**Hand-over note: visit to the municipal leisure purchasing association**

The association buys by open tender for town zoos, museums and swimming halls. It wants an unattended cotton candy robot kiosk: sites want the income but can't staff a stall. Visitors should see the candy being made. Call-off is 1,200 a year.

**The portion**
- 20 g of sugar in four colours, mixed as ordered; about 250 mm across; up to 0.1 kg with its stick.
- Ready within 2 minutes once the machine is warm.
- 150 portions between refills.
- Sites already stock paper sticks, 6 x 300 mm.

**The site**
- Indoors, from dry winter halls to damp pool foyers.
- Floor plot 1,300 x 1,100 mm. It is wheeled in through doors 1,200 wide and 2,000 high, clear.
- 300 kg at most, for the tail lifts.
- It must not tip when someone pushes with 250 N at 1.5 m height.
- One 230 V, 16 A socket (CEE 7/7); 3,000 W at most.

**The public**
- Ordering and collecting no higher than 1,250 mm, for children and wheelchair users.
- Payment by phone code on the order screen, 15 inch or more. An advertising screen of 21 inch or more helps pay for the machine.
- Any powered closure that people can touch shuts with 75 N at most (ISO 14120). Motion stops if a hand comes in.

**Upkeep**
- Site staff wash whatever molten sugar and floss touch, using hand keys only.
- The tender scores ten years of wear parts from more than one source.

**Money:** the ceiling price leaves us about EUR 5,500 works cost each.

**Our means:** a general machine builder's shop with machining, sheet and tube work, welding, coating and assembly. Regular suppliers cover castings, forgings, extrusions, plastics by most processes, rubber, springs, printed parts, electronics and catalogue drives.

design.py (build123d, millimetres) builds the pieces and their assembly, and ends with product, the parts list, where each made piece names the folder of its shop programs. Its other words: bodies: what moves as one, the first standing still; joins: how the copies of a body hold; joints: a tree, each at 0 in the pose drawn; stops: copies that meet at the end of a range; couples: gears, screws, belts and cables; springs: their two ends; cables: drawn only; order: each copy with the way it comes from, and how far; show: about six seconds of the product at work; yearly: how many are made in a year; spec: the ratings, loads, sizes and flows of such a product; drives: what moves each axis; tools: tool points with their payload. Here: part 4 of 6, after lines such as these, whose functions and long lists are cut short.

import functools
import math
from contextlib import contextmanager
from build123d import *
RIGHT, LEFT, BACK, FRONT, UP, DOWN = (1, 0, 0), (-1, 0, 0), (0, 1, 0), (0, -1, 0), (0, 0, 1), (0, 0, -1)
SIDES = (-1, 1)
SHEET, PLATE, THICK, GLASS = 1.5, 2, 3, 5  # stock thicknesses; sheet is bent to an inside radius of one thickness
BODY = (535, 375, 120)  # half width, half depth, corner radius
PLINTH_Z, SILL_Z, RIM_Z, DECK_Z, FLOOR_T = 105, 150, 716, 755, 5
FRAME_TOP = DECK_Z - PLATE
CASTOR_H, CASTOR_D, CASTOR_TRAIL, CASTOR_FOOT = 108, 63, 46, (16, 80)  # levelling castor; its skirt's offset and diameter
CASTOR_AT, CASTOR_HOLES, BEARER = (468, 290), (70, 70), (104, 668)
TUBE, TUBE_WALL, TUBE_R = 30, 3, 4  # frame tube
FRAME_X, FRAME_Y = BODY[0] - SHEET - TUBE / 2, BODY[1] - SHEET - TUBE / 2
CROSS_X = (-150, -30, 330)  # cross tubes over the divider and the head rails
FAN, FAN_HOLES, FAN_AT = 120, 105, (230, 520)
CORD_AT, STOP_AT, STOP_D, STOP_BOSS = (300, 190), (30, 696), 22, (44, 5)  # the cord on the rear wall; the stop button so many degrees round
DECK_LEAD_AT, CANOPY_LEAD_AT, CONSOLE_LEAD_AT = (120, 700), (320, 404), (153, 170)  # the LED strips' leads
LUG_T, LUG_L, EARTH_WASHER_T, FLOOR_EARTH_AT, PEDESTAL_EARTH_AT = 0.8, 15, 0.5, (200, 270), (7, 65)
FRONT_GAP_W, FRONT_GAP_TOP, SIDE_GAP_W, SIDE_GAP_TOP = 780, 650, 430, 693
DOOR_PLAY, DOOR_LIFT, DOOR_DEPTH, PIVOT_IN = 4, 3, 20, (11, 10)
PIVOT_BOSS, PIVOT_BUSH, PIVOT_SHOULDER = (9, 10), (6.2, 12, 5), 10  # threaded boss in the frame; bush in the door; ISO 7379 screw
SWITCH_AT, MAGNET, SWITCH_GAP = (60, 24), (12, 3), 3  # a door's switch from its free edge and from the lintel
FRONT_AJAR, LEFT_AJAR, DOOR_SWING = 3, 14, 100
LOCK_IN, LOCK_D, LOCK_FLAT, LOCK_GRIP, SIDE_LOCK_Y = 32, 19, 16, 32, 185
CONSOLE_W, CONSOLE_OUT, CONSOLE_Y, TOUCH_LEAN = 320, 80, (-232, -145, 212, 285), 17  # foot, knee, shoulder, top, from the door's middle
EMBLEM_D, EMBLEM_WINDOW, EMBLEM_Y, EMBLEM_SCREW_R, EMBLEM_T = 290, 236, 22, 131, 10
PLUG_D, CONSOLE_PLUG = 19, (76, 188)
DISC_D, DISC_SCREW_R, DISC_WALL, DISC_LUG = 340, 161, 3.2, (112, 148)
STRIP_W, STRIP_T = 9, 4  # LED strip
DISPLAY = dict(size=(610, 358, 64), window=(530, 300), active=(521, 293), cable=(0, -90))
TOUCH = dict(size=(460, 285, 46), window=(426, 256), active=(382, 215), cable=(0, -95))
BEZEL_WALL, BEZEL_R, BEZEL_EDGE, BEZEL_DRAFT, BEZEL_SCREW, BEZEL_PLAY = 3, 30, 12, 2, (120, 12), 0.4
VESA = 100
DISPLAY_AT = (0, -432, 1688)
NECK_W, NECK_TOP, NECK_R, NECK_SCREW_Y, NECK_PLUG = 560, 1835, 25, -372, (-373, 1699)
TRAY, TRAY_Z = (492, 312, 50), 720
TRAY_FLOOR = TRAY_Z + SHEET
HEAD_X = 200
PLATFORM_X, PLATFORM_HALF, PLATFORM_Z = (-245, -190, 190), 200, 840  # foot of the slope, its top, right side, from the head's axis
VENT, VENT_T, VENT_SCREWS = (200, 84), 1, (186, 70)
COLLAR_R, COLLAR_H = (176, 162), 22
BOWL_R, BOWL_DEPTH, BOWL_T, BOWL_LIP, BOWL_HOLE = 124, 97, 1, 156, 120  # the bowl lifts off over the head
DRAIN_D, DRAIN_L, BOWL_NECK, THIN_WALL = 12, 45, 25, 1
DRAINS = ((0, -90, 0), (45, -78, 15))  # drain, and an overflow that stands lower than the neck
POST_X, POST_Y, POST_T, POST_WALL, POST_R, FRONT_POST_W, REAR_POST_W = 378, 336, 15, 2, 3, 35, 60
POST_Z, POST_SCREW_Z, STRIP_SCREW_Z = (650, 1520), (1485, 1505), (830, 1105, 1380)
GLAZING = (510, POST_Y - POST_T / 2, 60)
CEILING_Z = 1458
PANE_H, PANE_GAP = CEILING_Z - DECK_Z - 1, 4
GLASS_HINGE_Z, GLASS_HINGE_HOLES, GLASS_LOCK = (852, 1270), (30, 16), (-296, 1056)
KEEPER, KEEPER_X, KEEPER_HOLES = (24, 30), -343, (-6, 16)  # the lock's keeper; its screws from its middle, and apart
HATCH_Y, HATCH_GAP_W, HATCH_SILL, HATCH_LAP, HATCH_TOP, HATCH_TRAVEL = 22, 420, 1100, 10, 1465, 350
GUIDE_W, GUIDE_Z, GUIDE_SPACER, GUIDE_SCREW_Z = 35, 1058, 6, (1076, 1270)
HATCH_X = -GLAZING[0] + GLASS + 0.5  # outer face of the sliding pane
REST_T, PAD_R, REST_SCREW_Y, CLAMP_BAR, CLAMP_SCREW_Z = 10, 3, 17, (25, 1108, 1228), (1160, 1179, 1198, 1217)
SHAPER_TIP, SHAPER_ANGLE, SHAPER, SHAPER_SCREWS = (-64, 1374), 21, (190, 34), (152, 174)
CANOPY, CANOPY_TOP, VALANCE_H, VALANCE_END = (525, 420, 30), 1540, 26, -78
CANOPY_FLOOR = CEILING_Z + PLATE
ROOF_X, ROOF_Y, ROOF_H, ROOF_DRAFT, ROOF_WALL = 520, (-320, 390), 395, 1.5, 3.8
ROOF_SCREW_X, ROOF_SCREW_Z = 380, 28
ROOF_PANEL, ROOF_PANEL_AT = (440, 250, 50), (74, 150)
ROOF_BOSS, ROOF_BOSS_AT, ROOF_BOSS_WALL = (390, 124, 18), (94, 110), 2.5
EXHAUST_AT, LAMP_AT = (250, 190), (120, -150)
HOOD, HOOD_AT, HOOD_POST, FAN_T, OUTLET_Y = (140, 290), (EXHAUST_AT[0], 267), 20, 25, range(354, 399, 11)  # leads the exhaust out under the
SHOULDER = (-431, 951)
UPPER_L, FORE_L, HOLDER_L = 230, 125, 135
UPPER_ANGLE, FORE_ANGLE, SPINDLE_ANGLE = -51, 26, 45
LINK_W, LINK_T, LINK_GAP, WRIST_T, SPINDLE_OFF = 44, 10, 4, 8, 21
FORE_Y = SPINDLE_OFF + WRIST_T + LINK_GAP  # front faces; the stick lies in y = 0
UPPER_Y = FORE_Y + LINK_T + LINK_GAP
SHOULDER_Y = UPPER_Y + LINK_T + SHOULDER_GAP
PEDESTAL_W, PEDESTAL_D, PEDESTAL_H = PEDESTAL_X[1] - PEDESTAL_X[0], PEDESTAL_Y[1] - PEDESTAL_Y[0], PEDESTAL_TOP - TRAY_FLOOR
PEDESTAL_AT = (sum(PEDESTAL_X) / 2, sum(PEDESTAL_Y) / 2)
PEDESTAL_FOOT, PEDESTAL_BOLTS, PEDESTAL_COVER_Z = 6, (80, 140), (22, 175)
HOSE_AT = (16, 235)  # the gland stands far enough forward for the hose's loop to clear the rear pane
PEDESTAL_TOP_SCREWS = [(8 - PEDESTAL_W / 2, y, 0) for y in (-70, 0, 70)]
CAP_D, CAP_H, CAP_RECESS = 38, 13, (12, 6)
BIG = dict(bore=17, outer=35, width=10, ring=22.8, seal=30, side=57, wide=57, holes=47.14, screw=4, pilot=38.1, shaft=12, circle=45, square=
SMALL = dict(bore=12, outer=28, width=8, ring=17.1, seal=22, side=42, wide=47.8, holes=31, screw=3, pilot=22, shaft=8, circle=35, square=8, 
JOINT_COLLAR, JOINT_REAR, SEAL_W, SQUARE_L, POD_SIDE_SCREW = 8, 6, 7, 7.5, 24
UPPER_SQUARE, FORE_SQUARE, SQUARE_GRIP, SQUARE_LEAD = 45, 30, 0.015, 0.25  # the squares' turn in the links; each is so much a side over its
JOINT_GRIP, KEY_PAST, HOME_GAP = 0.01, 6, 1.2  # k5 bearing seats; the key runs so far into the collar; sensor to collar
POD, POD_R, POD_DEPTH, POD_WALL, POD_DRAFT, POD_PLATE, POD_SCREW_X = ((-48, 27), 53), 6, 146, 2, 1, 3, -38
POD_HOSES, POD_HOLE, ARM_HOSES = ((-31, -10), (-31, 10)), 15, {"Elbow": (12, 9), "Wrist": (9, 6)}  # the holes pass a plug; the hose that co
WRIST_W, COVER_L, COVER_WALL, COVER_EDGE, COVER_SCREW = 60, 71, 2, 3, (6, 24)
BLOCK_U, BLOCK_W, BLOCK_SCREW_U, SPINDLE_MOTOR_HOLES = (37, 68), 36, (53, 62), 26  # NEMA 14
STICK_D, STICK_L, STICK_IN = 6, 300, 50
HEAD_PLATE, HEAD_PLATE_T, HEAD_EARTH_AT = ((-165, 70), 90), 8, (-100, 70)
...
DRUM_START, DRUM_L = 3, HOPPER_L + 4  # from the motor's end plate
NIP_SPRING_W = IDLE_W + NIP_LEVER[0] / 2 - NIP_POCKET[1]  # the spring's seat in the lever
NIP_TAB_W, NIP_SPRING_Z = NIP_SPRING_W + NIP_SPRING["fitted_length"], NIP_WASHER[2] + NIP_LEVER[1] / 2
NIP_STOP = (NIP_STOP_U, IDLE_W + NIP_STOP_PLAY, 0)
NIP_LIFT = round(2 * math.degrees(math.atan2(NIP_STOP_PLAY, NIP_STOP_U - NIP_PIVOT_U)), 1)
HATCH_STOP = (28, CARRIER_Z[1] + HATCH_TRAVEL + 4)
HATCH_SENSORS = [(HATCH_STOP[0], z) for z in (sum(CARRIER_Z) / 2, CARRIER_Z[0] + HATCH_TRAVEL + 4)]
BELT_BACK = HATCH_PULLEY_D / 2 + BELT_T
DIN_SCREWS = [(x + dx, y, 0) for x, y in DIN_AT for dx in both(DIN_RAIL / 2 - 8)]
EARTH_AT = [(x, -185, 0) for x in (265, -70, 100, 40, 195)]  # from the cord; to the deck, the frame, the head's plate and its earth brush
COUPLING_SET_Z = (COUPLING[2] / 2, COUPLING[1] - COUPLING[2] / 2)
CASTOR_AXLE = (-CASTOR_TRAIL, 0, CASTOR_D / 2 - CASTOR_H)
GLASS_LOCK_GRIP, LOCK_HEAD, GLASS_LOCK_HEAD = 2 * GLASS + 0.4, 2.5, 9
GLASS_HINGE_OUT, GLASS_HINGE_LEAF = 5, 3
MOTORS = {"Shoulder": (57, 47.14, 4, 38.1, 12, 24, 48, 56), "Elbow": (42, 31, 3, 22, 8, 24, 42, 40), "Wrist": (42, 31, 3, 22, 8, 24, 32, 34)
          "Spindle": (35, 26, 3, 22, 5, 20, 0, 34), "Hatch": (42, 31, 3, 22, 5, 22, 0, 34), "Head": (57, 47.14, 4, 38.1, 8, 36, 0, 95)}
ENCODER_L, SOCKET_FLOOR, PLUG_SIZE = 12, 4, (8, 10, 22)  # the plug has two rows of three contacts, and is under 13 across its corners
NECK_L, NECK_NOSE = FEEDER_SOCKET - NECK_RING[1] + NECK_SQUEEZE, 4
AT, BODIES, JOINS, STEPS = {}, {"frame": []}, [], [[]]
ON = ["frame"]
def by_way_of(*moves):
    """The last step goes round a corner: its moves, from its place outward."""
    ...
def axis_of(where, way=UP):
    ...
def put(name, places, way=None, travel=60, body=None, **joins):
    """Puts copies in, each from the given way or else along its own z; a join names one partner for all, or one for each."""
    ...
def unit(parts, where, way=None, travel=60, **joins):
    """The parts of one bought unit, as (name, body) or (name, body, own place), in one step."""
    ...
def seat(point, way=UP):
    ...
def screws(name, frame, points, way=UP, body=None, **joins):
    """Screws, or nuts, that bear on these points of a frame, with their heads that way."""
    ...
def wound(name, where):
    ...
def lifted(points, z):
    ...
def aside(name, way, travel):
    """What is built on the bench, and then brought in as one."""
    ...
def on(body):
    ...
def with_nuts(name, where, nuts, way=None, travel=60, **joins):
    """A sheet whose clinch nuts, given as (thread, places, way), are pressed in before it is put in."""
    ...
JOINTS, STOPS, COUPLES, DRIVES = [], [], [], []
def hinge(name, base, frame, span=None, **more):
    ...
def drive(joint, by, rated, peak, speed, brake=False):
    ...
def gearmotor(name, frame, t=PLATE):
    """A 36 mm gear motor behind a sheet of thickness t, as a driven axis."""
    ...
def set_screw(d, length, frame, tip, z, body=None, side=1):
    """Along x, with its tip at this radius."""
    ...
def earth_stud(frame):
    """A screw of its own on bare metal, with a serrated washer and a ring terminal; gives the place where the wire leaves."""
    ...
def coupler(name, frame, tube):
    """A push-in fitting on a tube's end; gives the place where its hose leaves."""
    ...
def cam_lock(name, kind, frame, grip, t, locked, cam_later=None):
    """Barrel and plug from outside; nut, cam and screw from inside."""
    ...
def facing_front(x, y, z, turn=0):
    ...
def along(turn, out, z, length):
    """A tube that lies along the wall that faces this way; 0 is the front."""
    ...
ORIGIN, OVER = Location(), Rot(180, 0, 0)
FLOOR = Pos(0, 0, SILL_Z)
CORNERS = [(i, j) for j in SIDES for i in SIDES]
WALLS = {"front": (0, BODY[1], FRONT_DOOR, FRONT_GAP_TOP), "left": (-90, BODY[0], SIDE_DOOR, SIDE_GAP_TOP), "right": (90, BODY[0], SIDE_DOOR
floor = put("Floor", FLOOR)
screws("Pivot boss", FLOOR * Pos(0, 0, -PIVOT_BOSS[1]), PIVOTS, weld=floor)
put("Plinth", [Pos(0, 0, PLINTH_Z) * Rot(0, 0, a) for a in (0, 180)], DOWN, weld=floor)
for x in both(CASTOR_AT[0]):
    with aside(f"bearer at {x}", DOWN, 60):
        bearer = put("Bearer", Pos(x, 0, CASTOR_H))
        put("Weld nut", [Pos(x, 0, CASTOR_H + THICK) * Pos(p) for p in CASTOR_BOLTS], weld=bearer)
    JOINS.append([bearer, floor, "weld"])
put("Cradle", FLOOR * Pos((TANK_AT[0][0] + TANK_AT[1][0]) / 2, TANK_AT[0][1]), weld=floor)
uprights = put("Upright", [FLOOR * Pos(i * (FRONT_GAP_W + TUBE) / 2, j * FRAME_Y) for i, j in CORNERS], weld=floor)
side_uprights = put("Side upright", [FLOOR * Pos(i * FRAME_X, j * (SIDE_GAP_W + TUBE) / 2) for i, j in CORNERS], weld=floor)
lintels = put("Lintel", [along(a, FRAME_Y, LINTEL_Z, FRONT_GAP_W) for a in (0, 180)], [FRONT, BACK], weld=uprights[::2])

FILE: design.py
side_rails = put("Side rail", [along(a, FRAME_X, (FRAME_TOP + SIDE_GAP_TOP) / 2, SIDE_RAIL_L) for a in (-90, 90)], UP, weld=side_uprights[:2])
put("Cross tube", [along(90, x, LINTEL_Z, CROSS_L) for x in CROSS_X], UP, weld=lintels[0])
top_rails = put("Top rail", [along(a, FRAME_Y, FRAME_TOP - TUBE / 2, FRONT_GAP_W + 2 * TUBE) for a in (0, 180)], UP, weld=uprights[::2])
JOINS += [[a, b, "weld"] for a, b in [*zip(lintels + top_rails, 2 * uprights[1::2]), *zip(side_rails, side_uprights[2:]), *[(f"Cross tube-{k}", lintels[1]) for k in (1, 2, 3)]]]
for tube, at, (x, y, z) in zip([lintels[0], *side_rails], AT["Lintel"][:1] + AT["Side rail"], (LINTEL_PIVOT, SIDE_RAIL_PIVOT, SIDE_RAIL_PIVOT)):
    screws("Pivot boss", at, [(x, y + PIVOT_BOSS[1], z)], FRONT, weld=tube)
DOOR_STOPS = {name: Rot(0, 0, turn) * Pos(SWITCH_AT[0] - size[0] / 2, DOOR_DEPTH - out, top) for name, (turn, out, size, top) in WALLS.items()}
door_stops = dict(zip(WALLS, put("Door stop", list(DOOR_STOPS.values()), DOWN, weld=[lintels[0], *side_rails])))
put("Front shell", FLOOR, FRONT, 400, weld=floor)
with aside("rear shell", BACK, 400):
    rear_shell = put("Rear shell", FLOOR * Rot(0, 0, 180))
    ELECTRIC = facing_front(0, BODY[1] - SHEET - ELECTRIC_OFF - ELECTRIC_T, ELECTRIC_Z)
    put("Weld boss", [ELECTRIC * Pos(p) for p in grid(*ELECTRIC_SCREWS, -ELECTRIC_T - ELECTRIC_OFF)], weld=rear_shell)
    STOP = Plane((*STOP_MOUTH, STOP_AT[1]), (-STOP_WAY[1], STOP_WAY[0], 0), STOP_WAY).location
    put("Stop boss", STOP, weld=rear_shell)
JOINS += [[rear_shell, floor, "weld"], [rear_shell, "Front shell-1", "weld"], [rear_shell, top_rails[1], "weld"], ["Front shell-1", top_rails[0], "weld"]]
for name, points, way in (("Lintel", LINTEL_NUTS, LEFT), ("Side rail", SIDE_RAIL_NUTS, BACK), ("Cross tube", CROSS_NUTS, FRONT)):
    for k, at in enumerate(AT[name], 1):
        screws("Rivet nut M5", at, points, way, crimp=f"{name}-{k}")
FLOOR_EARTH = earth_stud(FLOOR * Pos(*FLOOR_EARTH_AT) * Rot(0, 0, 180))
for (i, j), turn in zip(CORNERS, (210, 235, 180, 180)):
    top = Pos(i * CASTOR_AT[0], j * CASTOR_AT[1], CASTOR_H)
    swivel = Rot(0, 0, turn)
    foot = swivel * Pos(CASTOR_FOOT[0], 0)
    unit([("Castor plate", None), ("Castor body", None, swivel), ("Castor wheel", None, swivel * seat(CASTOR_AXLE, BACK)), ("Castor foot", None, foot), ("Castor thumb wheel", None, foot)], top, DOWN)
    for x, y, z in grid(*CASTOR_HOLES, -5):
        screws("Hex bolt M8x16", top, [(x, y, z)], DOWN)
        by_way_of((0, 0, -17), (x, y, 0))

SWITCH_Y = SHEET + MAGNET[1] + SWITCH_GAP - DOOR_DEPTH
for name, at in DOOR_STOPS.items():
    with aside(f"{name} door switch", axis_of(at, FRONT), 60):
        put("Door switch", at * seat((0, SWITCH_Y, -SWITCH_AT[1]), BACK))
        screws("Switch nut", at, [(0, 0, -SWITCH_AT[1])], FRONT)
    put("Switch nut", at * seat((0, PLATE, -SWITCH_AT[1]), BACK))

# 2. Cooling fan, cord gland, stop button and the electrical plate, which is wired on the bench.
REAR_FAN, CORD = facing_front(FAN_AT[0], BODY[1] - SHEET, FAN_AT[1]), seat((CORD_AT[0], BODY[1], CORD_AT[1]), BACK)
put("Fan", REAR_FAN)
screws("Button screw M4x12", REAR_FAN, grid(FAN_HOLES, FAN_HOLES, -SHEET), DOWN)
put("Small grommet", seat((DECK_LEAD_AT[0], BODY[1], DECK_LEAD_AT[1]), BACK), travel=10, snap=rear_shell)
put("Gland", CORD)
screws("Gland nut", CORD, [(0, 0, -SHEET)], DOWN)
by_way_of((0, -60, 0), (0, 0, 150))
put("Stop button head", STOP)
put("Stop button", STOP * Pos(0, 0, -STOP_BOSS[1]), FRONT)
by_way_of(axis_of(STOP, DOWN) * 60, (0, 0, 150))
PLUG = seat((CORD_AT[0] - 220, BODY[1] - 5, 18.4), LEFT)
put("Mains plug", PLUG, BACK)
with aside("electrical plate", FRONT, 750):
    put("Electric plate", ELECTRIC)
    for name, (size, places) in UNITS.items():
        for at in places:
            put(name, ELECTRIC * Pos(*at))
            screws("Button screw M4x6", ELECTRIC, ears(size, at, PLATE))
    rails = put("DIN rail", [ELECTRIC * Pos(*at) for at in DIN_AT])
    screws("Button screw M4x6", ELECTRIC, lifted(DIN_SCREWS, 1))
    PLATE_EARTH = [earth_stud(ELECTRIC * Pos(p) * Rot(0, 0, turn)) for p, turn in zip(EARTH_AT, (0, 180, 0, 180, 0))]
    for name, (_, k, x) in DIN_UNITS.items():
        put(name, ELECTRIC * Pos(*DIN_AT[k]) * Pos(x, 0), snap=rails[k])
    put("Board standoff", [ELECTRIC * Pos(p) for p in grid(*BOARD_HOLES, at=BOARD_AT)])
    put("IO board", ELECTRIC * Pos(*BOARD_AT, BOARD_OFF))
    screws("Button screw M3x6", ELECTRIC, grid(*BOARD_HOLES, BOARD_OFF + BOARD_T, BOARD_AT))
    COVER = ELECTRIC * Pos(0, MAINS_ROW)
    put("Cover post", [COVER * Pos(at) for at in grid(*COVER_POSTS)])
    put("Mains cover", COVER * Pos(0, 0, COVER_POST + SHEET), travel=110)
    screws("Button screw M5x8", COVER, grid(*COVER_POSTS, COVER_POST + SHEET))
by_way_of((0, -100, 0), (0, 0, -30), (0, -700, 0))
screws("Button screw M5x12", ELECTRIC, grid(*ELECTRIC_SCREWS))
by_way_of((0, -100, 0), (0, 0, -30))
with aside("divider", FRONT, 600):
    put("Large grommet", FLOOR * seat((CROSS_X[0] - 15, 0, 300), LEFT), travel=10, snap=put("Divider", FLOOR * Pos(CROSS_X[0], 0)))
screws("Button screw M5x8", FLOOR, [(CROSS_X[0], y, SHEET) for y in both(HEAD_RAIL_Y)])
screws("Button screw M5x12", ORIGIN, [(CROSS_X[0], y, FRONT_GAP_TOP - SHEET) for y in both(HEAD_RAIL_Y)], DOWN)

# 3. The head unit is built and spin-tested on the bench, and stands on two rails.
HEAD = Pos(HEAD_X, 0, HEAD_Z)
HEAD_MOTOR = HEAD * Pos(-BELT_CENTRES, 0, -HEAD_PLATE_T - MOTOR_DROP - THICK)
put("Head rail", [HEAD * Pos(0, y, -HEAD_PLATE_T) for y in both(HEAD_RAIL_Y)], DOWN)
screws("Button screw M5x12", HEAD, [(x, y, -HEAD_PLATE_T - PLATE) for x in HEAD_RAIL_X for y in both(HEAD_RAIL_Y)], DOWN)
with aside("head unit", UP, 300):
    head_housing = put("Head housing", HEAD)
    bearings = [unit([("Head bearing outer ring", None), ("Head bearing inner ring", "head")], HEAD * Pos(0, 0, z), way, press=head_housing)
                for z, way in ((-HOUSING_SPIGOT, DOWN), (HOUSING_H - HEAD_BEARING[2], UP))]
    with on("head"):
        head_shaft = put("Head shaft", HEAD, UP, 220)
        JOINS += [[inner, head_shaft, "glue"] for _, inner in bearings]  # retaining compound for 200 C
        put("Slinger", HEAD, travel=90, glue=head_shaft)
        put("Lance bush", HEAD * Pos(0, 0, HEAD_SHAFT_Z[3] - LANCE_SEAT_L), press=head_shaft)
        put("Lance seal", HEAD * Pos(0, 0, HEAD_SHAFT_Z[3]), press=head_shaft)
    put("Head plate", HEAD, DOWN, 120)
    HEAD_EARTH = earth_stud(HEAD * Pos(*HEAD_EARTH_AT) * Rot(0, 0, 90))
    screws("Cap screw M5x14", HEAD, circle_of(HOUSING_SCREW_R, 4, 8))
    with on("head"):
        put("Head spacer", HEAD, DOWN, 120)
        head_pulley = put("Head pulley", HEAD * Pos(0, 0, PULLEY_Z[0]) * Rot(0, 0, 180), DOWN, 120)
    set_screw(5, 10, HEAD, HEAD_SHAFT_R, PULLEY_Z[0] + 4.25, "head", -1)  # opposite the heater's leads
    with on("head"):
        with aside("slip rings", DOWN, 100):
            sleeve = put("Slip sleeve", HEAD)
            put("Slip ring", [HEAD * Pos(0, 0, z) for z in SLIP_RING_Z[::-1]], DOWN, 80, glue=sleeve)  # epoxy; each lead is soldered inside its ring first, and drawn up the shaft's groove
        set_screw(3, 6, HEAD, HEAD_SHAFT_R, SLEEVE_SET_Z, side=-1)
    put("Motor post", [HEAD * seat(p, DOWN) for p in lifted(MOTOR_POST_AT, -HEAD_PLATE_T)])
    with aside("head motor", DOWN, 60):
        put("Motor plate", HEAD_MOTOR * Pos(0, 0, THICK))
        head_motor = unit([("Head motor", None), ("Head rotor", "head motor")], HEAD_MOTOR, DOWN)
        screws("Button screw M4x10", HEAD_MOTOR, grid(BIG["holes"], BIG["holes"], THICK))
        motor_pulley = put("Motor pulley", HEAD * Pos(-BELT_CENTRES, 0, PULLEY_Z[0]), body="head motor")
        set_screw(5, 10, HEAD * Pos(-BELT_CENTRES, 0), 3.5, PULLEY_Z[0] + 4.25, "head motor")
    screws("Cap screw M5x10", HEAD_MOTOR, grid(*MOTOR_POSTS), DOWN)
    head_belt = wound("Head belt", HEAD * Pos(-BELT_CENTRES, 0, BELT_Z))
    put("Cage post", [HEAD * seat(p, DOWN) for p in lifted(CAGE_POST_AT, -HEAD_PLATE_T)])
    with aside("brush gear", DOWN, 320):
        CAGE = HEAD * Pos(0, 0, CAGE_Z)
        lance = put("Lance", HEAD, weld=put("Cage plate", CAGE), travel=320, way=DOWN)
        LANCE_FOOT = coupler("Lance coupler", HEAD * seat((0, 0, LANCE_Z[0]), DOWN), lance)
        brush_block = put("Brush block", CAGE)
        screws("Button screw M4x10", CAGE, lifted(BRUSH_BLOCK_SCREWS, -PLATE), DOWN)
    screws("Cap screw M5x10", CAGE, lifted(CAGE_POST_AT, -PLATE), DOWN)
    put("Brush", [HEAD * Plane((SLIP_RING[0] / 2, 0, z), BACK, RIGHT).location for z in SLIP_RING_Z], press=brush_block)
    BRUSH_COVER = CAGE * Plane.YZ.offset(BRUSH_BLOCK[0][1]).location
    put("Brush cover", BRUSH_COVER)
    screws("Pan screw M3x8", BRUSH_COVER, lifted(BRUSH_COVER_AT, SHEET))
    with on("head"):
        DISH = HEAD * Rot(0, 0, 180)  # the key lies opposite the leads
        put("Lift fan", HEAD * Pos(0, 0, HEAD_SHAFT_Z[2]))
        put("Key", DISH, LEFT, 8)
        with aside("dish", UP, 80):
            put("Dish", DISH)
            put("Heater", DISH * Pos(0, 0, DISH_Z[1]), DOWN)
            screws("Button screw M3x12", DISH, circle_of(HEATER_R, 3, DISH_Z[1] - 6, 60), DOWN)
        put("Head nut", HEAD * Pos(0, 0, DISH_Z[2]))
        put("Lance plug", HEAD, body="frame")
        put("Lid", DISH)
        screws("Button screw M3x16", DISH, circle_of(LID_SCREW_R, 3, DISH_Z[4]))
screws("Button screw M5x12", HEAD, [(x, y, -HEAD_PLATE_T - PLATE) for x in HEAD_RAIL_SCREW_X for y in both(HEAD_RAIL_Y)], DOWN)
hinge("head", "frame", HEAD)
hinge("head motor", "frame", HEAD_MOTOR)
COUPLES.append({"follows": "head motor", "drive": "head", "between": [motor_pulley, head_pulley], "belt": head_belt})
drive("head", head_motor, 0.45, 1.2, 21000)

# 4. Sugar feeders, pumps and tanks.
FEEDERS = FLOOR * Pos(*STAND_AT, STAND[2])
with aside("sugar feeders", LEFT, 400):
    stand = put("Stand", FLOOR * Pos(*STAND_AT))
    put("Motor rail", FEEDERS * Pos(RAIL_X, 0) * Rot(0, 0, -90), weld=stand)
    put("Stand grommet", [FEEDERS * seat((TEE_AT[0][0], side * STAND_LEG, -TEE_DROP), (0, side, 0)) for side in SIDES], travel=10, snap=stand)
    for k, y in enumerate(FEEDER_Y, 1):
        shaft = FEEDERS * Plane((RAIL_X + PLATE, y, FEEDER_AXIS), UP, LEFT).location
        gearmotor(f"auger {k}", shaft)
        with on(f"auger {k}"):
            coupling = shaft * Pos(0, 0, PLATE + COUPLING_START)
            put("Coupling", coupling)
            put("Auger", shaft * Pos(0, 0, PLATE + AUGER_START))
            for tip, z in zip((GEARMOTOR_FLAT, GEARMOTOR_SHAFT / 2), COUPLING_SET_Z):
                set_screw(4, 8, coupling, tip, z)
    BLOCKS = [FEEDERS * Pos(FEEDER_X, y) * Rot(0, 0, 180) for y in FEEDER_Y]
    for k, at in enumerate(BLOCKS, 1):
        with aside(f"feeder block {k}", LEFT, 100):
            put("Auger seal", at * seat((THIN_SEAL_W, 0, FEEDER_AXIS), RIGHT), RIGHT, press=put("Feeder block", at))
        screws("Cap screw M4x50", at, lifted(FEEDER_SCREWS, FEEDER_BLOCK[2]))
    screws("Nut M4", FEEDERS, lifted(FEEDER_BOLTS, -PLATE), DOWN)
    put("Tee", [FEEDERS * Pos(at) for at in TEE_AT], DOWN, 200)
screws("Button screw M5x8", FLOOR, grid(*STAND_SCREWS, PLATE, STAND_AT))
INLETS = [at * Pos(FEEDER_INLET[0], 0, FEEDER_BLOCK[2]) for at in BLOCKS]
put("Neck ring", [at * Pos(0, 0, NECK_RING[1] / 2 - FEEDER_SOCKET) for at in INLETS], travel=20)
put("Canister", [at * Pos(0, 0, -NECK_L) for at in INLETS], travel=20)
for name, size, at in (("Air pump", AIR_PUMP, AIR_PUMP_AT), ("Water pump", WATER_PUMP, WATER_PUMP_AT)):
    put(name, FLOOR * Pos(*at))
    screws("Button screw M4x6", FLOOR, ears(size, at, PLATE))
for at in TANK_AT[::-1]:
    put("Tank", FLOOR * Pos(*at, SHEET), rests="Cradle-1")
    by_way_of((0, 0, CRADLE_H + 10), (150 - at[0], 0, 0), (0, -400, 0))

# 5. The deck is TIG welded and coated, and takes the arm's pedestal before it is screwed down.
DECK, PLATFORM, PEDESTAL = Pos(0, 0, DECK_Z), Pos(HEAD_X, 0, TRAY_FLOOR), Pos(*PEDESTAL_AT, TRAY_FLOOR)
BOWL = Pos(HEAD_X, 0, PLATFORM_Z + COLLAR_H - BOWL_DEPTH)
with aside("deck", UP, 200):
    tray = put("Tray", Pos(0, 0, TRAY_Z))
    platform = with_nuts("Platform", PLATFORM, [(3, VENT_NUTS, VENT_IN)], weld=tray)
    sides = put("Platform side", [PLATFORM * Plane.XZ.offset(y).location for y in (PLATFORM_HALF - SHEET, -PLATFORM_HALF)], [FRONT, BACK], weld=platform)
    with_nuts("Collar", Pos(HEAD_X, 0, PLATFORM_Z + COLLAR_H) * OVER, [(4, COLLAR_NUTS, UP)], UP, weld=platform)
    deck_ring = put("Deck ring", DECK, travel=150, weld=tray)
    put("Rim", [Pos(0, 0, RIM_Z) * Rot(0, 0, a) for a in (0, 180)], DOWN, weld=deck_ring)
    JOINS += [[side, tray, "weld"] for side in sides]
    put("Deck light", Pos(0, 0, DECK_Z - 4), glue="Rim-1", travel=150)
    put("Vent", PLATFORM * VENT_PLACE)
    screws("Button screw M3x6", PLATFORM * VENT_PLACE, grid(*VENT_SCREWS, VENT_T))
    with aside("pedestal", UP, 60):
        pedestal = with_nuts("Pedestal", PEDESTAL, [(5, SHOULDER_NUTS, BACK)])
        put("Pedestal foot", PEDESTAL, DOWN, weld=pedestal)
        put("Pedestal top", PEDESTAL * Pos(0, 0, PEDESTAL_H), weld=pedestal)
        PEDESTAL_EARTH = earth_stud(PEDESTAL * Pos(*PEDESTAL_EARTH_AT, PEDESTAL_FOOT) * Rot(0, 0, -90))
        HOSE = PEDESTAL * seat((PEDESTAL_W / 2, *HOSE_AT), RIGHT)
        put("Gland", HOSE)
        screws("Gland nut", HOSE, [(0, 0, -THICK)], DOWN)
    screws("Button screw M6x10", PEDESTAL, grid(*PEDESTAL_BOLTS, -SHEET), DOWN)
screws("Button screw M5x12", DECK, DECK_SCREWS)
with aside("bowl", UP, 200):
    bowl = put("Bowl", BOWL)
    put("Bowl neck", BOWL * Pos(0, 0, BOWL_T), weld=bowl)
    drains = put("Drain", [BOWL * Pos(x, y, BOWL_T + z) for x, y, z in DRAINS], DOWN, weld=bowl)
    mist_ring = put("Mist ring", BOWL, weld=bowl)
    DRAIN_FEET = [coupler("Hose coupler", at * seat((0, 0, -DRAIN_L), DOWN), drain) for at, drain in zip(AT["Drain"], drains)]
    MIST_FOOT, _ = (coupler(name, BOWL * seat((leg.X, leg.Y, -MIST_DROP), DOWN), mist_ring) for name, leg in zip(("Mist coupler", "Mist cap"), MIST_LEGS))
put("Rim ring", BOWL * Pos(0, 0, BOWL_DEPTH + BOWL_T))
screws("Button screw M4x8", BOWL, lifted(RING_SCREWS, BOWL_DEPTH + BOWL_T + PLATE))

# 6. The arm, from the shoulder to the spindle.
J1 = facing_front(SHOULDER[0], SHOULDER_Y, SHOULDER[1])
UPPER = facing_front(SHOULDER[0], UPPER_Y, SHOULDER[1], UPPER_ANGLE)
J2 = UPPER * Pos(UPPER_L, 0)
FORE = J2 * Pos(0, 0, UPPER_Y - FORE_Y) * Rot(0, 0, FORE_ANGLE - UPPER_ANGLE)
J3 = FORE * Pos(FORE_L, 0)
WRIST = J3 * Pos(0, 0, FORE_Y - SPINDLE_OFF) * Rot(0, 0, SPINDLE_ANGLE - FORE_ANGLE)
SPINDLE = WRIST * Plane((0, 0, SPINDLE_OFF), UP, RIGHT).location


def pitch_joint(name, joint, frame, turn, ratio, span, rating):
    """Housing, geared motor, and the shaft on its two bearings, which slide in and are shut in by a plate; turn is how the shaft's set screw stands."""
    body, size = name.lower(), "Shoulder" if joint is BIG else "Joint"
    front = frame * Pos(0, 0, -joint["back"])
    flange = front * Pos(0, 0, -housing_length(joint))
    shaft_at = flange * Pos(0, 0, JOINT_REAR) * Rot(0, 0, turn)
    put(f"{size} housing", front)
    motor, rotor, output, *_ = unit([(f"{name} motor", None), (f"{name} rotor", f"{body} rotor"), (f"{name} gear output", body, Rot(0, 0, turn)), (f"{name} brake", None), (f"{name} encoder", None)], flange, BACK)
    screws(f"Cap screw M{joint['screw']}x{15 + 5 * joint['screw']}", front, grid(joint["holes"], joint["holes"], -6))
    with aside(f"{body} shaft", FRONT, 60):
        shaft = put(f"{size} shaft", shaft_at, body=body)
        for z, way in ((0, BACK), (joint["width"] + JOINT_COLLAR, FRONT)):
            unit([(f"{size} bearing inner ring", body), (f"{size} bearing outer ring", None)], shaft_at * Pos(0, 0, z), way, press=shaft)
    set_screw(4, joint["ring"] // 2 - joint["shaft"] // 2, shaft_at, joint["shaft"] / 2, joint["width"] + JOINT_COLLAR / 2, body)
    hinge(body, ON[-1], frame, span)
    hinge(f"{body} rotor", ON[-1], flange)
    COUPLES.append({"follows": f"{body} rotor", "drive": body, "ratio": ratio, "between": [rotor, output], "unit": True})
    drive(body, [motor, rotor], *rating, brake=True)
    return shaft


def home_sensor(joint, frame):
    """The flat on the shaft's collar faces it from one end of the range to the home point, so its state says which way home lies."""
    put("Home sensor", frame * seat((-(joint["ring"] // 2) - HOME_GAP, 0, collar_z(joint) - joint["back"]), LEFT), travel=30)
    screws("Sensor nut", frame, [(-joint["side"] / 2, 0, collar_z(joint) - joint["back"])], LEFT)

def socket_z(motor):
    """The floor of a pod's sockets, from the front of its link."""
    return -SMALL["back"] - housing_length(SMALL) - MOTORS[motor][6] - SOCKET_FLOOR


def pod(name, frame, root):
    """Closes a joint with its link, seal and cover; the link's square is tight on the shaft at its root."""
    home_sensor(SMALL, frame)
    motor = {"Upper link": "Elbow", "Forearm": "Wrist"}[name]
    put("Motor plug", [frame * Pos(x, y, socket_z(motor)) * OVER for x, y in POD_HOSES], press=f"{motor} motor-1", travel=30)  # they latch
    with_nuts("Pod plate", frame * Pos(0, 0, -LINK_T), [(4, [POD_NUT], DOWN)])
    link_copy = put(name, frame * Pos(-{"Upper link": UPPER_L, "Forearm": FORE_L}[name], 0), press=root)
    screws("Cap screw M3x16", frame, housing_screws(SMALL, z=-3.5))
    screws("Black screw M4x16", frame, [(POD_SCREW_X, 0, 0)])
    put("Joint seal", frame, press=link_copy)  # the seals' rubber cases are 0.2 larger than their seats, and their lips tighter
    cover = frame * Pos(0, 0, -SMALL["back"]) * OVER
    shell = put("Pod cover", cover, travel=POD_DEPTH + 10)
    for at, d in zip(POD_HOSES, ARM_HOSES[motor]):
        put(f"Hose grommet {d}", cover * Pos(*at, POD_DEPTH), travel=10, snap=shell)
    for side in SIDES:
        screws("Button screw M3x8", cover, [(0, side * POD_SIDE, POD_SIDE_SCREW)], (0, side, 0))


def cap(frame):
    put("Cap", frame)
    screws("Cap screw M4x16", frame, [(0, 0, CAP_H - CAP_RECESS[1])])


with aside("shoulder drive", FRONT, 200):
    shoulder_shaft = pitch_joint("Shoulder", BIG, J1, UPPER_ANGLE + UPPER_SQUARE, 20, (-2, 148), (10, 20, 60))
    plate = put("Shoulder plate", J1)
    screws("Cap screw M4x16", J1, housing_screws(BIG, z=-4.5))
    put("Shoulder seal", J1, press=plate)
screws("Cap screw M5x14", J1, lifted(SHOULDER_BOLTS, -5.5))
home_sensor(BIG, J1)
put("Pedestal cover", PEDESTAL, UP, 300)
screws("Button screw M3x6", PEDESTAL, lifted(PEDESTAL_TOP_SCREWS, PEDESTAL_H + SHEET))
for side in SIDES:
    screws("Button screw M3x6", PEDESTAL, [(PEDESTAL_COVER_X, side * (PEDESTAL_D / 2 + SHEET), z) for z in PEDESTAL_COVER_Z], (0, side, 0))
with on("shoulder"):
    with aside("upper arm", FRONT, 30):
        elbow_shaft = pitch_joint("Elbow", SMALL, J2, FORE_ANGLE - UPPER_ANGLE + FORE_SQUARE - 90, 20, (-132, 68), (4, 7, 90))
        pod("Upper link", J2, shoulder_shaft)
    cap(UPPER)
with on("elbow"):
    with aside("forearm", FRONT, 30):
        wrist_shaft = pitch_joint("Wrist", SMALL, J3, SPINDLE_ANGLE - FORE_ANGLE, 10, (-129, 91), (1.5, 2.3, 120))
        pod("Forearm", J3, elbow_shaft)
    cap(FORE)
with on("wrist"):
    put("Wrist plate", WRIST, press=wrist_shaft)
    put("Wrist washer", WRIST)
    screws("Button screw M4x10", WRIST, [(0, 0, 1)])
    with aside("spindle unit", FRONT, 60):
        spindle_block = put("Spindle block", SPINDLE)
        bearings = [unit([("Spindle bearing outer ring", None), ("Spindle bearing inner ring", "spindle")], SPINDLE * Pos(0, 0, u), axis_of(SPINDLE, way), press=spindle_block)
                    for u, way in zip(SPINDLE_BEARING_U, (DOWN, UP))]
        spindle = put("Spindle", SPINDLE, axis_of(SPINDLE, DOWN), body="spindle")
        JOINS += [[inner, spindle, "glue"] for _, inner in bearings]  # retaining compound
        spindle_motor = unit([("Spindle motor", None), ("Spindle rotor", "spindle"), ("Spindle encoder", None)], SPINDLE * Pos(0, 0, BLOCK_U[0]), axis_of(SPINDLE, DOWN))
        screws("Cap screw M3x30", SPINDLE, grid(SPINDLE_MOTOR_HOLES, SPINDLE_MOTOR_HOLES, BLOCK_U[1] - 5))
        with on("spindle"):
            set_screw(3, 5, SPINDLE, 2, SPINDLE_SET_U[0])
            put("Holder", SPINDLE)
            set_screw(4, 6, SPINDLE, SPINDLE_R, SPINDLE_SET_U[1])
            put("Grip ring", [SPINDLE * Pos(0, 0, HOLDER_L - MOUTH_L - k * GRIP_L / 4) for k in (3, 1)])
            put("Mouth", SPINDLE * Pos(0, 0, HOLDER_L - MOUTH_L))
            set_screw(3, 5, SPINDLE, MOUTH_PROFILE[-1][0], HOLDER_L - MOUTH_L / 2)
    screws("Button screw M4x16", WRIST, [(u, 0, -WRIST_T) for u in BLOCK_SCREW_U], DOWN)
    put("Spindle cover", WRIST)
    screws("Cap screw M3x10", WRIST, [(COVER_SCREW[0], v, COVER_WALL) for v in both(COVER_SCREW[1])])
put("Stick", SPINDLE * Pos(0, 0, HOLDER_L - STICK_IN), body="spindle")
hinge("spindle", "wrist", SPINDLE)
drive("spindle", spindle_motor, 0.15, 0.18, 2400)

# 7. Posts, glazing and hatch.
POST_AT = [Pos(x, y, POST_Z[0]) * Rot(0, 0, 180 * (y > 0)) for x, y, _ in POSTS]
FRONT_PANE, HATCH = facing_front(0, -GLAZING[1], DECK_Z), Plane((-GLAZING[0], 0, HATCH_SILL), BACK, RIGHT).location
SLIDER = HATCH * Pos(0, 0, HATCH_X + GLAZING[0])
posts = put("Front post", POST_AT[:2], travel=130) + put("Rear post", POST_AT[2:], travel=130)
for copy, at in zip(posts, POST_AT):
    for d, points in POST_NUTS.items():
        screws(f"Rivet nut M{d}", at, points, BACK, crimp=copy)
    screws("Cap screw M5x14", at, [(0, POST_WALL - POST_T / 2, LINTEL_Z - POST_Z[0])], BACK)
    by_way_of(axis_of(at, BACK) * 230, (0, 0, -45))
with aside("front glazing", UP, 800):
    put("Front pane", FRONT_PANE)
    put("Stop frame", FRONT_PANE * Pos(0, 0, -GLASS), BACK)
    screws("Button screw M4x16", FRONT_PANE, FRAME_SCREWS)
    screws("Nut M4", FRONT_PANE, lifted(FRAME_SCREWS, -2 * GLASS), DOWN)
    put("Lock keeper", FRONT_PANE * Pos(KEEPER_X, GLASS_LOCK[1] - DECK_Z))
    screws("Button screw M3x16", FRONT_PANE, lifted(KEEPER_SCREWS, PLATE))
    screws("Nut M3", FRONT_PANE, lifted(KEEPER_SCREWS, -2 * GLASS), DOWN)
    glass_door = put("Glass door", FRONT_PANE, body="glass door")
    for z in GLASS_HINGE_Z:
        unit([("Hinge fixed leaf", None), ("Hinge door leaf", "glass door")], FRONT_PANE * Pos(GLASS_HINGE_X, z - DECK_Z))
    for side, length, body in ((1, 16, None), (-1, 12, "glass door")):
        screws(f"Button screw M3x{length}", FRONT_PANE, lifted(hinge_screws(side), GLASS_HINGE_LEAF), body=body)
        screws("Nut M3", FRONT_PANE, lifted(hinge_screws(side), -GLASS * (1 + (side > 0))), DOWN, body)
    with on("glass door"):
        cam_lock("glass lock", "Glass lock", FRONT_PANE * Pos(GLASS_LOCK[0], GLASS_LOCK[1] - DECK_Z), GLASS_LOCK_GRIP, GLASS, True)
hinge("glass door", "frame", Pos(GLASS_HINGE_X, -GLAZING[1] - GLASS_HINGE_OUT, DECK_Z), (0, 90), holds_by="hand", after={"glass lock": -90, "front door": DOOR_SWING - FRONT_AJAR})
STOPS.append({"joint": "glass door", "at": 0, "between": [glass_door, "Stop frame-1"]})
put("Rear pane", Rot(0, 0, 180) * FRONT_PANE, UP, 800)
put("Corner pane", [DECK * Rot(0, 0, 180), DECK * Pos(0, 0, PANE_H) * Rot(0, 180, 0)], UP, 800)
put("Front hatch pane", DECK, UP, 800)
put("Rear hatch pane", DECK, UP, 800)
JOINS += [["Corner pane-1", "Corner pane-2", "glue"], ["Front hatch pane-1", "Rear hatch pane-1", "glue"]]  # solvent cement
JOINS += [[f"{pane}-1", deck_ring, "glue"] for pane in ("Front pane", "Rear pane", "Corner pane", "Front hatch pane")]  # bedded in silicone
for at in POST_AT:
    strip = at * Plane((0, POST_T / 2 + GLASS, DECK_Z - POST_Z[0]), LEFT, BACK).location
    put("Glazing strip", strip, UP, 800)
    screws("Button screw M4x16", strip, [(0, z - DECK_Z, THICK) for z in STRIP_SCREW_Z])
put("Guide spacer", HATCH * Pos(0, 0, GLASS))
GUIDE_T = 2 * GLASS + GUIDE_SPACER
guide_cover = put("Guide cover", HATCH * Pos(0, 0, GUIDE_T - GLASS))
put("Guide corner", [HATCH * Pos(y, z - HATCH_SILL, GUIDE_T + GLASS / 2) * Rot(0, turn, 0) for (y, z), turn in zip(GUIDE_SCREWS[::2], (0, 180))], RIGHT, glue=guide_cover)
put("Stick rest", HATCH, LEFT)
for points, length, out, inside in ((GUIDE_SCREWS[1::2], 20, 0, 0), (GUIDE_SCREWS[::2], 25, 0, GLASS), (REST_SCREWS, 30, -REST_T, 0)):
    screws(f"Button screw M4x{length}", HATCH, [(y, z - HATCH_SILL, out) for y, z in points], DOWN)
    screws("Nut M4", HATCH, [(y, z - HATCH_SILL, GUIDE_T + inside) for y, z in points])
with on("hatch"):
    with aside("hatch", UP, 400):
        hatch = put("Hatch", SLIDER)
        for points, way in ((CLAMP_INSERTS, DOWN), (CARRIER_INSERTS, UP)):
            screws("Insert M3x4", SLIDER, points, way, press=hatch)  # all inserts are set hot
    bar = put("Clamp bar", SLIDER, LEFT)
    screws("Button screw M3x8", SLIDER, lifted(CLAMP_INSERTS, -THICK), DOWN)
    put("Clamp pad", SLIDER, LEFT, glue=bar)

# 8. The canopy is welded and coated, and takes the stick feeder, shaper, lamp and exhaust.
CEILING, LOFT, TOP = Pos(0, 0, CEILING_Z), Pos(0, 0, CANOPY_FLOOR), Pos(0, 0, CANOPY_TOP)
HOPPER, MAST_AT = LOFT * Pos(STICK_X, 0) * Rot(0, -STICK_LEAN, 0), LOFT * Pos(MAST_X, HATCH_Y)
ROOF_BRACKETS = [TOP * Pos(x, ROOF_Y[side > 0] - side * ROOF_WALL) * Rot(0, 0, 180 * (side > 0)) for side in SIDES for x in both(ROOF_SCREW_X)]
NECK_BRACKETS = [TOP * Pos(side * (NECK_W / 2 - SHEET), NECK_SCREW_Y) * Rot(0, 0, 90 * side) for side in SIDES]
HATCH_MOTOR = Plane((MAST_X + PLATE, HATCH_Y, HATCH_PULLEY_Z[1]), UP, LEFT).location
HATCH_IDLER = HATCH_MOTOR * Pos(HATCH_PULLEY_Z[0] - HATCH_PULLEY_Z[1], 0, PLATE)
HATCH_MAGNET = seat((CARRIER_X[0], HATCH_Y + HATCH_SWITCH_AT[0], HATCH_SWITCH_AT[1]), RIGHT)
HATCH_SWITCH, MAST_OFF = HATCH_MAGNET * Pos(0, 0, MAGNET[1] + SWITCH_GAP), MAST_X - CARRIER_X[0]
with aside("canopy", UP, 120):
    canopy = with_nuts("Canopy floor", CEILING, [(4, CEILING_NUTS, UP), (4, HOPPER_NUTS, DOWN)])
    put("Valance", CEILING * Pos(0, 0, -VALANCE_H), DOWN, weld=canopy)
    put("Post bracket", [Pos(0, 0, CANOPY_FLOOR - POST_Z[0]) * at * Pos(0, POST_T / 2) for at in POST_AT], weld=canopy)
    put("Pivot boss", HATCH_IDLER * Pos(0, 0, -PIVOT_BOSS[1]), RIGHT, weld=put("Mast", MAST_AT, weld=canopy))
    bands = put("Canopy band", [LOFT * Rot(0, 0, a) for a in (0, 180)], [FRONT, BACK], weld=canopy)
    canopy_top = put("Canopy top", TOP, travel=400, weld=bands[0])
    JOINS.append([canopy_top, bands[1], "weld"])
    for name, places, points, way in (("Roof bracket", ROOF_BRACKETS, [ROOF_NUT], ROOF_NUT_WAY), ("Neck bracket", NECK_BRACKETS, NECK_NUTS, BACK)):
        for at in places:
            with_nuts(name, at, [(4, points, way)], weld=canopy_top)
    put("Roof grommet", TOP * Pos(*CANOPY_LEAD_AT), travel=10, snap=canopy_top)
    put("Canopy light", TOP, glue=bands[0])
    SHAPER_AT = facing_front(SHAPER_TIP[0], 0, SHAPER_TIP[1], SHAPER_ANGLE)
    put("Shaper bracket", CEILING * Pos(SHAPER_BRACKET_X, GLASS / 2), DOWN)
    screws("Button screw M4x6", CEILING, [(SHAPER_BRACKET_X + x, GLASS / 2 + 17, -PLATE) for x in both(15)], DOWN)
    put("Shaper", SHAPER_AT)
    screws("Button screw M4x8", SHAPER_AT, [(s, 0, GLASS / 2) for s in SHAPER_SCREWS])
    for name, size, at in (("Lamp", LAMP, LAMP_AT), ("Humidity sensor", HUMIDITY, HUMIDITY_AT)):
        put(name, CEILING * Pos(*at) * OVER)
        screws("Button screw M4x6", CEILING, ears(size, at, -PLATE), DOWN)
    put("Fan", LOFT * Pos(*EXHAUST_AT))
    put("Filter", CEILING * Pos(*EXHAUST_AT) * OVER)
    screws("Button screw M4x20", CEILING, grid(FAN_HOLES, FAN_HOLES, -8, EXHAUST_AT), DOWN)
    put("Hood post", [LOFT * Pos(at) for at in grid(FAN_HOLES, FAN_HOLES, FAN_T, EXHAUST_AT)])
    put("Exhaust hood", LOFT * Pos(*HOOD_AT, HOOD_H))
    by_way_of((0, 0, 5), (0, -70, 0), (0, 0, 150))
    screws("Button screw M4x6", LOFT * Pos(*HOOD_AT, HOOD_H), HOOD_SCREWS)
    with aside("hatch switch", RIGHT, 60):
        put("Door switch", HATCH_SWITCH)
        put("Switch nut", HATCH_MAGNET * Pos(0, 0, MAST_OFF + PLATE))
    put("Switch nut", HATCH_MAGNET * Pos(0, 0, MAST_OFF) * OVER)
    by_way_of((-25, 0, 0), (0, 0, 450))
    belt_out = MAST_X + PLATE - HATCH_BELT_X
    with aside("hatch idler", LEFT, 12):
        put("Idler screw", HATCH_IDLER * Pos(0, 0, IDLER_SHOULDER))
        hatch_idler = put("Hatch idler", HATCH_IDLER * Pos(0, 0, IDLER_SPACER), RIGHT, body="hatch idler")
        put("Idler spacer", HATCH_IDLER, RIGHT)
    hinge("hatch idler", "frame", HATCH_IDLER)
    stop_post = put("Stop post", Plane((MAST_X, HATCH_Y + HATCH_STOP[0], HATCH_STOP[1]), BACK, LEFT).location)
    screws("Nylon nut M5", ORIGIN, [(MAST_X + PLATE, HATCH_Y + HATCH_STOP[0], HATCH_STOP[1])], RIGHT)
    hatch_motor = unit([("Hatch motor", None), ("Hatch rotor", "hatch pulley"), ("Hatch brake", None), ("Hatch encoder", None)], HATCH_MOTOR, RIGHT)
    screws("Button screw M3x6", HATCH_MOTOR, grid(SMALL["holes"], SMALL["holes"], PLATE))
    hatch_pulley = put("Hatch pulley", HATCH_MOTOR * Pos(0, 0, belt_out - 11.5), body="hatch pulley")
    set_screw(3, 5, HATCH_MOTOR, 2, belt_out - 8, "hatch pulley")
    hatch_belt = wound("Hatch belt", HATCH_IDLER * Pos(0, 0, belt_out - PLATE))
    for side, at in zip(SIDES, HAND_SENSORS):
        put("Hand sensor", LOFT * Pos(at))
        by_way_of((0, 0, 10), (0, 15 * side, 0), (15, 0, 0), (0, 0, 150))
    screws("Button screw M3x8", CEILING, HAND_SENSOR_SCREWS, DOWN)
    with aside("stick magazine", UP, 120):
        middle = HOPPER * Pos(sum(HOPPER_U) / 2, 0)
        trough = put("Trough", middle)
        hopper_sides = put("Hopper side", [middle, middle * Rot(0, 0, 180)], [BACK, FRONT], weld=trough)
        ends = [put(name, HOPPER, axis_of(HOPPER, way)) for name, way in (("Hopper bearing end", LEFT), ("Hopper motor end", RIGHT))]
        JOINS += [[end, side, "weld"] for end in ends for side in hopper_sides]
        put("Stick stop", HOPPER * Plane.YZ.offset(HOPPER_U[0]).location, weld=ends[0])
        DRUM = HOPPER * Plane((HOPPER_U[1] + PLATE, 0, DRUM_W), UP, LEFT).location
        gearmotor("stick drum", DRUM)
        put("Drum", DRUM * Pos(0, 0, PLATE + DRUM_START), travel=DRUM_L + 10, body="stick drum")
        set_screw(4, 12, DRUM, GEARMOTOR_FLAT, PLATE + DRUM_START + 8, "stick drum")
        ROLLERS = HOPPER * Plane.XZ.offset(-NIP_Y).location
        ROLLER, NIP = ROLLERS * Pos(ROLLER_U, FEED_W, -PLATE) * Rot(0, 0, 180), ROLLERS * Pos(NIP_PIVOT_U, IDLE_W)
        IDLE_ROLLER, NIP_SEAT = ROLLERS * Pos(ROLLER_U, IDLE_W), ROLLERS * seat((NIP_SPRING_U, NIP_SPRING_W, NIP_SPRING_Z), BACK)
        with aside("feed rollers", axis_of(HOPPER, LEFT), 60):
            put("Lever boss", NIP * Pos(0, 0, -PIVOT_BOSS[1]), BACK, weld=put("Roller bracket", ROLLERS))
            gearmotor("feed roller", ROLLER)
            put("Feed roller", ROLLER * Pos(0, 0, PLATE + ROLLER_OUT - 6), body="feed roller")
            set_screw(3, 4, ROLLER, GEARMOTOR_FLAT, PLATE + ROLLER_OUT - 3, "feed roller")
            nip_stop, = screws("Cap screw M4x6", ROLLERS, [NIP_STOP])
            put("Washer M6", NIP)
            with aside("nip lever", FRONT, 40):
                nip_lever = put("Nip lever", NIP * Pos(0, 0, NIP_WASHER[2]), body="nip lever")
                nip_spring = put("Nip spring", NIP_SEAT)
            put("Pivot screw", NIP * Pos(0, 0, PIVOT_SHOULDER))
            screws("Button screw M4x8", NIP_SEAT, [(0, 0, NIP_SPRING["fitted_length"] + PLATE)])
            put("Idle roller", IDLE_ROLLER * Pos(0, 0, ROLLER_OUT), body="idle roller")
            put("Pivot screw", IDLE_ROLLER * Pos(0, 0, NIP_WASHER[2] + NIP_LEVER[1] + PIVOT_SHOULDER), body="nip lever")
            PHOTOCELL = ROLLERS * seat((PHOTOCELL_U, 0, ROLLER_OUT - 2), DOWN)
            put("Photocell", PHOTOCELL)
            screws("Sensor nut", ROLLERS, [(PHOTOCELL_U, 0, -PLATE)], DOWN)
        screws("Button screw M4x10", HOPPER, [(HOPPER_U[0], NIP_SCREW_Y, w) for w in NIP_SCREW_W], RIGHT)
        for w in NIP_SCREW_W:
            screws("Nut M4", HOPPER, [(HOPPER_U[0] - 2 * PLATE, NIP_SCREW_Y, w)], LEFT)
            by_way_of(axis_of(HOPPER, LEFT) * 6.4, (0, 120, 0))
    for x, y, _ in HOPPER_NUTS[:2]:
        screws("Button screw M4x6", LOFT, [(x, y, PLATE)])
        by_way_of((0, 0, 16), (0, 2 * y, 0), (0, 0, 150))  # in from the side, under the leaning magazine
    screws("Button screw M4x6", LOFT, lifted(HOPPER_NUTS[2:], PLATE))
for at in POST_AT:
    screws("Cap screw M5x14", at, [(0, POST_T / 2 + THICK, z - POST_Z[0]) for z in POST_SCREW_Z], BACK)
    by_way_of(axis_of(at, BACK) * 70, (0, 0, 100))
hinge("nip lever", "frame", NIP, (0, NIP_LIFT))
hinge("idle roller", "nip lever", IDLE_ROLLER)  # the stick turns it, so it follows no joint
STOPS.append({"joint": "nip lever", "at": 0, "between": [nip_lever, nip_stop]})
SPRINGS = [{"copy": nip_spring, "from": ["frame", tuple((NIP_SEAT * Pos(0, 0, NIP_SPRING["fitted_length"])).position)], "to": ["nip lever", tuple(NIP_SEAT.position)]}]
with on("hatch"):
    put("Door magnet", HATCH_MAGNET, UP, 450, glue=hatch)
    CARRIER = Plane((CARRIER_X[1], HATCH_Y, sum(CARRIER_Z) / 2), DOWN, RIGHT).location
    put("Carrier", CARRIER, BACK)
    screws("Cap screw M3x25", CARRIER, [(0, y, -6) for y in CARRIER_SCREW_Y])
    put("Belt clamp", CARRIER * Plane((0, BELT_BACK - BELT_T, 0), RIGHT, FRONT).location, UP)
    screws("Button screw M3x8", CARRIER, [(0, BELT_BACK - BELT_T - PLATE, x - CARRIER_X[1]) for x in CARRIER_CLAMP_X], FRONT)
    by_way_of((0, -60, 0), (0, 0, 100))
put("Home sensor", [seat((CARRIER_X[1] + CARRIER_GAP, HATCH_Y + y, z), RIGHT) for y, z in HATCH_SENSORS], travel=30)

screws("Sensor nut", ORIGIN, [(MAST_X + PLATE, HATCH_Y + y, z) for y, z in HATCH_SENSORS], RIGHT)
by_way_of((70, 0, 0), (0, 0, 450))
JOINTS.append({"name": "hatch", "type": "slide", "on": "frame", "moves": "hatch", "at": (HATCH_X, HATCH_Y, HATCH_SILL), "axis": UP, "range": (0, HATCH_TRAVEL)})
hinge("hatch pulley", "frame", HATCH_MOTOR)
STOPS += [{"joint": "hatch", "at": 0, "between": [hatch, "Guide spacer-1"]}, {"joint": "hatch", "at": HATCH_TRAVEL, "between": ["Carrier-1", stop_post]}]
COUPLES.append({"follows": "hatch pulley", "drive": "hatch", "ratio": 360 / (2 * HATCH_TEETH), "between": [hatch_pulley, "Carrier-1"], "belt": hatch_belt})  # the carrier clamps both ends of the belt, and is no wheel
COUPLES.append({"follows": "hatch idler", "drive": "hatch pulley", "between": [hatch_idler, hatch_pulley], "belt": hatch_belt})
drive("hatch", hatch_motor, 25, 40, 100, brake=True)  # with its weight it can close with 53 N at most, under the 75 N of ISO 14120; it goes back if its driver reports a lag

# 9. Roof, display and doors.
with aside("roof", UP, 420):
    roof = put("Roof", TOP)
    for side in SIDES:
        wall = TOP * Plane((side * ROOF_X, 0, 0), (0, side, 0), (side * cos(ROOF_DRAFT), 0, sin(ROOF_DRAFT))).location
        panel = put("Roof panel", wall * Pos(side * ROOF_PANEL_AT[0], ROOF_PANEL_AT[1]), glue=roof)
        put("Roof boss", wall * Pos(side * ROOF_BOSS_AT[0], ROOF_BOSS_AT[1], PLATE), glue=panel)
    SERVICE = TOP * SERVICE_PLACE
    screws("Insert M4x4", SERVICE, SERVICE_SCREWS, press=roof)
    put("Service cover", SERVICE)
    screws("Button screw M4x6", SERVICE, lifted(SERVICE_SCREWS, SHEET))
for side in SIDES:
    screws("Button screw M4x10", TOP, *roof_wall(side, both(ROOF_SCREW_X), ROOF_SCREW_Z))


def screen_nuts(sizes):
    return [(3, mouths, -way) for mouths, way in (bezel_screws(sizes, side, BEZEL_WALL + BEZEL_PLAY + PLATE) for side in SIDES)]


def screen(name, sizes, frame):
    unit([(name, None), (f"{name} LCD", None)], frame)
    screws("Button screw M4x8", frame, grid(VESA, VESA), DOWN)
    put(f"{name} bezel", frame, travel=80)
    for side in SIDES:
        screws("Button screw M3x8", frame, *bezel_screws(sizes, side))


DISPLAY_PLACE = facing_front(*DISPLAY_AT)
with aside("display", FRONT, 150):
    neck = put("Neck", TOP)
    display_back = with_nuts("Display back", DISPLAY_PLACE, screen_nuts(DISPLAY), weld=neck)
    put("Display grommet", DISPLAY_PLACE * Pos(*DISPLAY["cable"], PLATE), travel=10, snap=display_back)
    screen("Display", DISPLAY, DISPLAY_PLACE)
    put("Hole plug", seat((-NECK_W / 2, *NECK_PLUG), LEFT), snap=neck)
for at in NECK_BRACKETS:
    screws("Button screw M4x6", at, [(x, -SHEET, 16) for x in both(20)], FRONT)


def console_on(door, frame):
    cheeks = put("Console cheek", [frame * Plane.ZY.offset(x).location for x in (CONSOLE_W / 2 - SHEET, -CONSOLE_W / 2)], axis_of(frame), weld=door)
    console = put("Console", frame, travel=100, weld=cheeks[0])
    JOINS.append([console, cheeks[1], "weld"])
    with_nuts("Touch back", frame * TOUCH_PLACE, screen_nuts(TOUCH), weld=console)
    put("Large grommet", frame * TOUCH_PLACE * Pos(*TOUCH["cable"]), travel=10, snap=console)
    screen("Touch", TOUCH, frame * TOUCH_PLACE)
    emblem = frame * Pos(0, EMBLEM_Y, CONSOLE_OUT)
    with aside("emblem ring", axis_of(frame), 60):
        screws("Insert M4x6", emblem, EMBLEM_SCREWS, DOWN, press=put("Emblem ring", emblem))
    put("Emblem window", emblem * Pos(0, 0, -SHEET - THICK), -axis_of(frame), 120)
    put("Emblem light", emblem * Pos(0, 0, -SHEET - THICK), -axis_of(frame), 120)
    screws("Button screw M4x12", emblem, lifted(EMBLEM_SCREWS, -SHEET - THICK - PLATE), DOWN)
    put("Hole plug", [frame * Pos(x, CONSOLE_PLUG[1], CONSOLE_OUT) for x in both(CONSOLE_PLUG[0])], travel=10, snap=console)
    put("Console light", [frame * Pos(x, 0) for x in both(CONSOLE_W / 2 - SHEET - STRIP_W / 2)], axis_of(frame, (0, -1, 1)), glue=console)


def disc_on(door, frame):
    screws("Clinch nut M3", frame, DISC_NUTS, DOWN, press=door)
    put("Small grommet", frame, travel=10, snap=door)
    put("Disc light", frame, glue=door)
    put("Disc", frame)
    screws("Button screw M3x8", frame, circle_of(DISC_SCREW_R, 4, DISC_WALL, 45))


DOORS = {}
HAND_Z = 480  # the pivot screws go in from inside, by a hand that comes through an open door
HAND_WAYS = {"right": [(-50, 0, 0), (-110, 0, 0), (0, -700, 0)], "front": [(0, 42, 0), (-865, 0, 0), (0, 200, 0), (-200, 0, 0)], "left": [(25, 0, 0), (0, 395, 0), (-80, 0, 0), (0, 300, 0)]}
for name, ajar in (("right", 0), ("front", FRONT_AJAR), ("left", LEFT_AJAR)):
    turn, out, (width, height), top = WALLS[name]
    body, pivot_x, cams = f"{name} door", width / 2 - PIVOT_IN[0], []
    pivot = Rot(0, 0, turn) * Pos(pivot_x, PIVOT_IN[1] - out, SILL_Z)
    frame = DOORS[name] = pivot * Rot(0, 0, ajar) * facing_front(-pivot_x, -PIVOT_IN[1], DOOR_LIFT + height / 2)
    locks = {"front lock": 0} if name == "front" else {f"{name} lower lock": -SIDE_LOCK_Y, f"{name} upper lock": SIDE_LOCK_Y}
    inward, *outward = HAND_WAYS[name]
    put("Pivot washer", pivot, travel=20)
    by_way_of((0, 0, 20), axis_of(pivot, FRONT) * 100)
    with on(body), aside(body, axis_of(frame), 80):
        door = put({"front": "Front door", "left": "Side door", "right": "Plain door"}[name], frame)
        for side in SIDES:
            screws("Pivot bush", frame, [(pivot_x, side * (height / 2 - SHEET), -PIVOT_IN[1])], (0, -side, 0), weld=door)
        if name != "right":
            (console_on if name == "front" else disc_on)(door, frame)
        screws("Door magnet", frame, [(SWITCH_AT[0] - width / 2, height / 2 + DOOR_LIFT - SWITCH_AT[1], -SHEET)], DOWN, glue=door)
        for lock, y in locks.items():
            cam_lock(lock, "Lock", frame * Pos(LOCK_IN - width / 2, y), LOCK_GRIP, SHEET, not ajar, None if ajar else cams)
    for at in (pivot * Pos(0, 0, PIVOT_SHOULDER), pivot * seat((0, 0, top - SILL_Z - PIVOT_SHOULDER), DOWN)):
        put("Pivot screw", at)
        by_way_of((0, 0, HAND_Z - at.position.Z), inward, *outward)
    for cam, y in zip(cams, sorted(2 * [*locks.values()])):
        STEPS[-1].append(cam)
        by_way_of(inward, (0, 0, HAND_Z - (frame * Pos(0, y)).position.Z), *outward)
    hinge(body, "frame", pivot, (-ajar, DOOR_SWING - ajar), holds_by="hand", **({} if ajar else {"after": {lock: -90 for lock in locks}}))
    STOPS.append({"joint": body, "at": -ajar, "between": [door, door_stops[name]]})

# ---------------------------------------------------------------- materials, and what is bought

PINK, DECK_PINK, ROOF_PINK, BLUE = "#c9789f paint", "#e6a4d4 paint", "#c4626f plastic", "#2f74c8 paint"
COVER_PINK, LED, BLACK, STAINLESS, ALUMINIUM = "#f0a0c4 plastic", "#ffd9f2 plastic", "black plastic", "stainless steel", "aluminium"
